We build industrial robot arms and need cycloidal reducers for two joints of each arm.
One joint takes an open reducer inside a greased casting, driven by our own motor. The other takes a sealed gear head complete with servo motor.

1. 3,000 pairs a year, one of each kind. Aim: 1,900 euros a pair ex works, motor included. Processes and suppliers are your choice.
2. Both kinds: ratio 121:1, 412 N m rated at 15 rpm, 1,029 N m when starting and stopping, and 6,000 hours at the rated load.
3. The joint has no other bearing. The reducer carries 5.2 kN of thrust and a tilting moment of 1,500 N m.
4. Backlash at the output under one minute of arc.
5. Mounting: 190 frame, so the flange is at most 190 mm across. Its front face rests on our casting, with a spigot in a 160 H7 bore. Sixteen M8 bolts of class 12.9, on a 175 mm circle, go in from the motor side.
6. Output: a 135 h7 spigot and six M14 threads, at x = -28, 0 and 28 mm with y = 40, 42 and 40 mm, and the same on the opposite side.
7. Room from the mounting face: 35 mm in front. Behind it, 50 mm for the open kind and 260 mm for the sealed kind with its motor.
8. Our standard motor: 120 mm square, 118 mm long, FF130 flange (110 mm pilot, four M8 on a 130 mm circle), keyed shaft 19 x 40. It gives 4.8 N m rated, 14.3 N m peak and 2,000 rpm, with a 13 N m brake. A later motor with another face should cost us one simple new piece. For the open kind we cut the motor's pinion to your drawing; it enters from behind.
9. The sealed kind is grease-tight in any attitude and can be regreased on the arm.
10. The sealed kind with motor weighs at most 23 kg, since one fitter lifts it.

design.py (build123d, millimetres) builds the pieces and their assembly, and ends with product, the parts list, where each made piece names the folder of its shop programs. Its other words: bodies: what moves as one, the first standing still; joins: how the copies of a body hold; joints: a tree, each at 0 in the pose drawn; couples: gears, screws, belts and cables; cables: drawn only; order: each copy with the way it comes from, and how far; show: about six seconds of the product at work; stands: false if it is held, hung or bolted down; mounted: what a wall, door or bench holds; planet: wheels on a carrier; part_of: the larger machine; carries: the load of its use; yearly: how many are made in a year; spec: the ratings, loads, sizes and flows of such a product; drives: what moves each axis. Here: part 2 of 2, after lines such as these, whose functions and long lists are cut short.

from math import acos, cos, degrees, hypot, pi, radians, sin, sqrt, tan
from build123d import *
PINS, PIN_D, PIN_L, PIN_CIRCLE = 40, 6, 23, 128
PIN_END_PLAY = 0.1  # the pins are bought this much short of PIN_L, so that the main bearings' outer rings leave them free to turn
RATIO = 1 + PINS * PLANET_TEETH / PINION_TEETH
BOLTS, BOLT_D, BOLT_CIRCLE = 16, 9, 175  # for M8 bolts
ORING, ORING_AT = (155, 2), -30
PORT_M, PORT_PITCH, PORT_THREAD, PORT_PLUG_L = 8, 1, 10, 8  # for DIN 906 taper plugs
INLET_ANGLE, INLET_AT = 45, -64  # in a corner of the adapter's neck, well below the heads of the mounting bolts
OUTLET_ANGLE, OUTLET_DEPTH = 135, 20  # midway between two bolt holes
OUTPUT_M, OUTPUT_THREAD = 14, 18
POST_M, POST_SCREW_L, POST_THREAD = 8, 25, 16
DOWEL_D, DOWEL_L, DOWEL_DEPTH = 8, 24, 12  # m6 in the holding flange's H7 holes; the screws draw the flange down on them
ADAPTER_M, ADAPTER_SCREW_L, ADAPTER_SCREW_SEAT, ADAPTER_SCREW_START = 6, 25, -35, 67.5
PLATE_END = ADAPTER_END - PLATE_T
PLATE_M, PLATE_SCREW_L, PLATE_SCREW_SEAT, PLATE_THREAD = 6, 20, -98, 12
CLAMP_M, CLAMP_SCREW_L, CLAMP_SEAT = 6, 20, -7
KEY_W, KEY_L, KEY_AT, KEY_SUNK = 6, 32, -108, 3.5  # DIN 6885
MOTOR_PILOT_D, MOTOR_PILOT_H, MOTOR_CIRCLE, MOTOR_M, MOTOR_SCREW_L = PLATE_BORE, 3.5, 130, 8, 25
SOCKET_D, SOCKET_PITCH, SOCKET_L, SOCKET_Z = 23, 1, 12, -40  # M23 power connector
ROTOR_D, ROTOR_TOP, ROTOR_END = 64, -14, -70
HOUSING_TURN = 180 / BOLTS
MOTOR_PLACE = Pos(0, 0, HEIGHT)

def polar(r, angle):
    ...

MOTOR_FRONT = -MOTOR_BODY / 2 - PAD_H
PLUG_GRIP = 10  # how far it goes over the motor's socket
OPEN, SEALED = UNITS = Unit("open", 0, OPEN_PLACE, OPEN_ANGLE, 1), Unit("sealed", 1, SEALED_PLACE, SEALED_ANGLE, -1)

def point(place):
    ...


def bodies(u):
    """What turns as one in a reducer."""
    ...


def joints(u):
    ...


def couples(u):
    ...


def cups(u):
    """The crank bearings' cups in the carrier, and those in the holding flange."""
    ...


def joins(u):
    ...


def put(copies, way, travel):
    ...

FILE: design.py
def reducer_steps(u):
    """Built up on the carrier with its posts uppermost, so that each piece lies on the one before; the seal, and the open unit's gears
    and two circlips, come from the front. Spacers are ground and pins graded beforehand, and every bearing is packed with grease.
    The pins go in after the discs, which keep them upright in their grooves."""
    gear_side, far_side = (u.up, u.down) if u.gears > 0 else (u.down, u.up)
    crank_set = [{"put": u.copies("Crankshaft", 2)}]
    for end, way in enumerate((gear_side, far_side)):
        crank_set += [
            put(u.copies("Roller cage", 4)[end::2], way, 50),
            put([u.copies("Cycloid disc", 2)[end]], way, 50),
            put(u.copies("Crank washer", 4)[end::2], way, 40),
            put(u.copies("Crank bearing cone", 4)[end::2], way, 40),
        ]
    front_cups, rear_cups = cups(u)
    inner, outer = u.copies("Main bearing inner ring", 2), u.copies("Main bearing outer ring", 2)
    return [
        put([f"{u.name.title()} carrier-1"], u.up, 60),
        *([put(["Cup circlip-5", "Cup circlip-6"], u.up, 25)] if u is OPEN else []),
        put(u.copies("Dowel", 2), u.down, 20),
        put(front_cups, u.down, 55),
        put(inner[:1], u.down, 60),
        {"group": f"{u.name} housing", "steps": [{"put": [f"{u.name.title()} housing-1"]}, put(outer[:1], u.up, 30)]},
        put([f"@{u.name} housing"], u.down, 70),
        {"group": f"{u.name} crank set", "steps": crank_set},
        put([f"@{u.name} crank set"], u.down, 80),
        put(u.copies("Ring pin", PINS), u.down, 45),
        put(outer[1:], u.down, 40),
        {"group": f"{u.name} holding flange", "steps": [{"put": u.copies("Holding flange")}, put(u.copies("Main spacer"), u.up, 25), put(inner[1:], u.up, 25)]},
        put([f"@{u.name} holding flange"], u.down, 45),
        put(u.copies("Carrier screw", 6), u.down, 45),
        put(rear_cups, u.down, 35),
        put(u.copies("Crank spacer", 2), u.down, 25),
        put(u.copies("Cup circlip", 2), u.down, 25),
        put(u.copies("Gear sleeve", 2), gear_side, 30),
        put(u.copies("Planet gear", 2), gear_side, 25),
        put(u.copies("Gear circlip", 2), gear_side, 15),
        put(u.copies("Output seal"), u.up, 25),
    ]


def numbered(piece, count):
    return [f"{piece}-{k + 1}" for k in range(count)]


def made(folder, material, finish="steel"):
    return {"folder": folder, "material": material, "finish": finish}


def bought(name, grams, material="bearing steel 100Cr6", finish="steel", **more):
    return {"bought": name, "material": material, "finish": finish, "grams": grams, **more}


def thread(male, d, pitch, start, end):
    return {"male": male, "d": d, "pitch": pitch, "from": start, "to": end}


PORT_PLUG = bought(f"taper plug DIN 906 M{PORT_M} x {PORT_PITCH} with thread sealant", 2, "steel C45", "blackened steel",
                   threads=[thread(True, PORT_M, PORT_PITCH, [0, 0, 0], [0, 0, -PORT_PLUG_L])])
MOTOR_NAME = "AC servo motor 120 square, FF130 flange, keyed shaft 19 x 40, 200 V, 1 kW, 4.8 N m rated, 14.3 N m peak, 2000 rpm, with 24 V brake of 13 N m, absolute encoder and thermal protector"
MAIN_BEARING_NAME, TAPER_BEARING_NAME = "thin angular contact ball bearing 115 x 145 x 15 for robot reducers, 40 degrees, separable", "tapered roller bearing 30202, 15 x 35 x 11.75"
RATED_TORQUE, PEAK_TORQUE, THRUST = 412, 1029, 5200
ABOVE, BELOW, FRONT = [0, 0, 1], [0, 0, -1], [0, -1, 0]

product = {
    "name": "Cycloidal robot joint reducer, 190 frame, 121:1: open unit and sealed gear head with servo motor",
    "yearly": 3000,
    "pieces": {
        "Open housing": made("open_housing", "ductile iron"),
        "Sealed housing": made("sealed_housing", "ductile iron"),
        "Open carrier": made("open_carrier", "steel C45"),
        "Sealed carrier": made("sealed_carrier", "steel C45"),
        "Holding flange": made("holding_flange", "steel C45"),
        "Cycloid disc": made("cycloid_disc", "bearing steel 100Cr6"),
        "Crankshaft": made("crankshaft", "case-hardening steel 16MnCr5"),
        "Planet gear": made("planet_gear", "case-hardening steel 16MnCr5"),
        "Input shaft": made("input_shaft", "case-hardening steel 16MnCr5"),
        "Gear sleeve": made("gear_sleeve", "steel C45"),
        "Crank spacer": made("crank_spacer", "steel C45"),
        "Main spacer": made("main_spacer", "steel C45"),
        "Motor adapter": made("motor_adapter", "steel C45", "blackened steel"),
        "Motor plate": made("motor_plate", "aluminium 6061-T6", "#33322f anodised"),
        "Ring pin": bought(f"cylindrical roller {PIN_D} x {PIN_L - PIN_END_PLAY:g}, hardened and lapped, graded from 5.997 to 6.003 in steps of 0.001", 5),
        "Main bearing outer ring": bought(MAIN_BEARING_NAME, 215),
        "Main bearing inner ring": bought(MAIN_BEARING_NAME, 265),
        "Crank bearing cup": bought(TAPER_BEARING_NAME, 19),
        "Crank bearing cone": bought(TAPER_BEARING_NAME, 34),
        "Roller cage": bought("needle roller and cage bearing 24 x 34 x 11 for cycloid cranks, graded", 27),
        "Crank washer": bought("hardened thrust washer AS 1528", 3),
        "Gear circlip": bought("circlip DIN 471 15 x 1", 0.7, "spring steel", "steel", flexible=True),
        "Cup circlip": bought("circlip DIN 472 35 x 1.5", 3.5, "spring steel", "blackened steel", flexible=True),
        "Output seal": bought("spring-loaded shaft seal 135 x 156 x 7 NBR, thin section for robot reducers", 50, "rubber NBR", "black rubber"),
        "Input seal": bought("shaft seal DIN 3760 32 x 47 x 7 NBR", 9, "rubber NBR", "black rubber"),
        "Face cap": bought("end cap seal 30 x 6 NBR on steel", 6, "rubber NBR", "black rubber"),
        "O-ring": {"bought": f"ORING {ORING[0]}x{ORING[1]}", "material": "rubber NBR"},
        "Dowel": {"bought": f"ISO2338 {DOWEL_D}x{DOWEL_L}"},
        # Cap screws have thread locker. They are class 12.9 where the head bears on steel; plate and motor screws bear on aluminium,
        # and are class 8.8, tightened to 8 and 20 N m (about 200 MPa under the head).
        "Carrier screw": {"bought": f"ISO4762 M{POST_M}x{POST_SCREW_L}", "finish": "blackened steel"},
        "Adapter screw": {"bought": f"ISO4762 M{ADAPTER_M}x{ADAPTER_SCREW_L}", "finish": "blackened steel"},
        "Plate screw": {"bought": f"ISO4762 M{PLATE_M}x{PLATE_SCREW_L}", "finish": "blackened steel"},
        "Clamp screw": {"bought": f"ISO4762 M{CLAMP_M}x{CLAMP_SCREW_L}", "finish": "blackened steel"},
        "Motor screw": {"bought": f"ISO4762 M{MOTOR_M}x{MOTOR_SCREW_L}", "finish": "blackened steel"},
        "Grease plug": PORT_PLUG,
        "Access plug": PORT_PLUG,
        "Motor key": bought(f"parallel key DIN 6885 A {KEY_W} x {KEY_W} x {KEY_L}", 8.7, "steel C45"),
        "Servo motor": bought(MOTOR_NAME, 4000, "aluminium A380", "#2e2e2b paint",
                              threads=[thread(True, SOCKET_D, SOCKET_PITCH, [0, MOTOR_FRONT - SOCKET_L, SOCKET_Z], [0, MOTOR_FRONT, SOCKET_Z])]),
        "Motor rotor": bought(MOTOR_NAME, 1500, "steel C45"),
        "Power plug": bought("straight M23 power plug, 6 poles, 28 A, with coupling nut, cable clamp and boot", 90, "PA6", "#141414 plastic",
                             threads=[thread(False, SOCKET_D, SOCKET_PITCH, [0, 0, 0], [0, 0, PLUG_GRIP])]),
    },
    "bodies": {
        "frame": ["Sealed housing-1", "Open housing-1"],  # two separate units, each bolted to a robot casting of its own
        **bodies(SEALED),
        "input": ["Input shaft-1", "Clamp screw-1", "Motor rotor-1", "Motor key-1"],
        **bodies(OPEN),
    },
    "joins": [
        *joins(OPEN), *joins(SEALED),
        *([clip, "Open carrier-1", "snap"] for clip in ("Cup circlip-5", "Cup circlip-6")),
        *([cap, "Sealed carrier-1", "press"] for cap in numbered("Face cap", 3)),
        ["Input seal-1", "Motor adapter-1", "press"],
        ["Motor key-1", "Motor rotor-1", "press"],
        ["Input shaft-1", "Motor rotor-1", "clamp"],
    ],
    "joints": [
        *joints(SEALED),
        {"name": "input", "type": "hinge", "on": "frame", "moves": "input", "at": point(MOTOR_PLACE * Pos(0, 0, PLATE_END + ROTOR_TOP)), "axis": ABOVE},
        *joints(OPEN),
    ],
    "couples": [
        *couples(SEALED),
        {"follows": "input", "drive": "sealed output", "ratio": RATIO, "between": ["Input shaft-1", "Planet gear-3"], "planet": True},
        *couples(OPEN),
    ],
    # The amplifier limits the motor to 10 N m, the reducer's start and stop torque. The speed is the rated 15 rpm.
    # The open unit is sold without pinion and motor: the robot's own pinion drives it through the centre bore.
    "drives": [{"joint": "sealed output", "by": ["Servo motor-1", "Motor rotor-1"], "rated": RATED_TORQUE, "peak": PEAK_TORQUE, "speed": 90, "brake": True}],
    # Electrics. The servo amplifier, its supplies and the stop circuit stand in the robot's cabinet, so the wiring ends at the motor's two connectors.
    #   200 V three-phase from the amplifier, behind the cabinet's 10 A breaker, 5.6 A rated and 17 A peak: motor U, V, W and earth, on four contacts of the power plug
    #   24 V, 0.8 A from the amplifier's brake output: the spring-applied brake, on two more contacts of the power plug
    #   5 V, 0.15 A from the amplifier's encoder port, with its 3.6 V cell: the multi-turn absolute encoder, which also reports the thermal protector, on the socket of the rear cover
    #   The stop button opens both safe-torque-off channels of the amplifier and drops the brake. The reducers have no board, sensor or cable.
    "cables": [],
    "order": [
        *reducer_steps(SEALED),
        put(numbered("Face cap", 3), ABOVE, 15),
        put(["O-ring-1"], BELOW, 35),
        {"group": "adapter", "steps": [{"put": ["Motor adapter-1"]}, put(["Input seal-1"], ABOVE, 55)]},
        put(["@adapter"], BELOW, 40),
        put(numbered("Adapter screw", 4), BELOW, 40),
        put(["Motor plate-1"], BELOW, 25),
        put(numbered("Plate screw", 4), BELOW, 40),
        {"group": "motor", "steps": [
            {"put": ["Servo motor-1", "Motor rotor-1"]},
            put(["Motor key-1"], [-1, 0, 0], 70),
            put(["Input shaft-1"], ABOVE, 40),
            put(["Clamp screw-1"], FRONT, 70),
        ]},
        put(["@motor"], BELOW, 75),  # the pinion is eased into both planets
        put(numbered("Motor screw", 4), BELOW, 100),
        put(["Access plug-1"], FRONT, 20),  # the clamp screw can be checked through its hole
        # Output uppermost, about 400 cm3 of grade 00 molybdenum grease is pumped in, slowly and with the output turning, until it runs from the outlet.
        # The air that stays under the three caps is its room to expand.
        put(["Grease plug-1"], [*polar(1, INLET_ANGLE), 0], 30),
        put(["Grease plug-2"], [*polar(1, OUTLET_ANGLE + HOUSING_TURN), 0], 20),
        put(["Power plug-1"], FRONT, 20),
        *reducer_steps(OPEN),
    ],
    "show": [
        {"move": {"sealed output": 90, "open output": 18}, "seconds": 2.5},
        {"move": {"sealed output": -90, "open output": -18}, "seconds": 3},
        {"move": {"sealed output": 0, "open output": 0}, "seconds": 1.5},
    ],
    "stands": False,
    "mounted": ["Sealed housing-1", "Open housing-1"],
    "part_of": "industrial robot arm",
    "carries": [{"on": [f"{u.name.title()} carrier-1"], "newtons": THRUST, "way": u.down} for u in UNITS],
    "spec": {
        "grams": 26700,
        "loads": [{"joint": f"{u.name} output", "newton_metres": PEAK_TORQUE} for u in UNITS],
        "mates": [*([f"{name} housing-1", f"PCD {BOLT_CIRCLE}"] for name in ("Open", "Sealed")), *([f"{name} carrier-1", f"M{OUTPUT_M}"] for name in ("Open", "Sealed"))],
    },
}
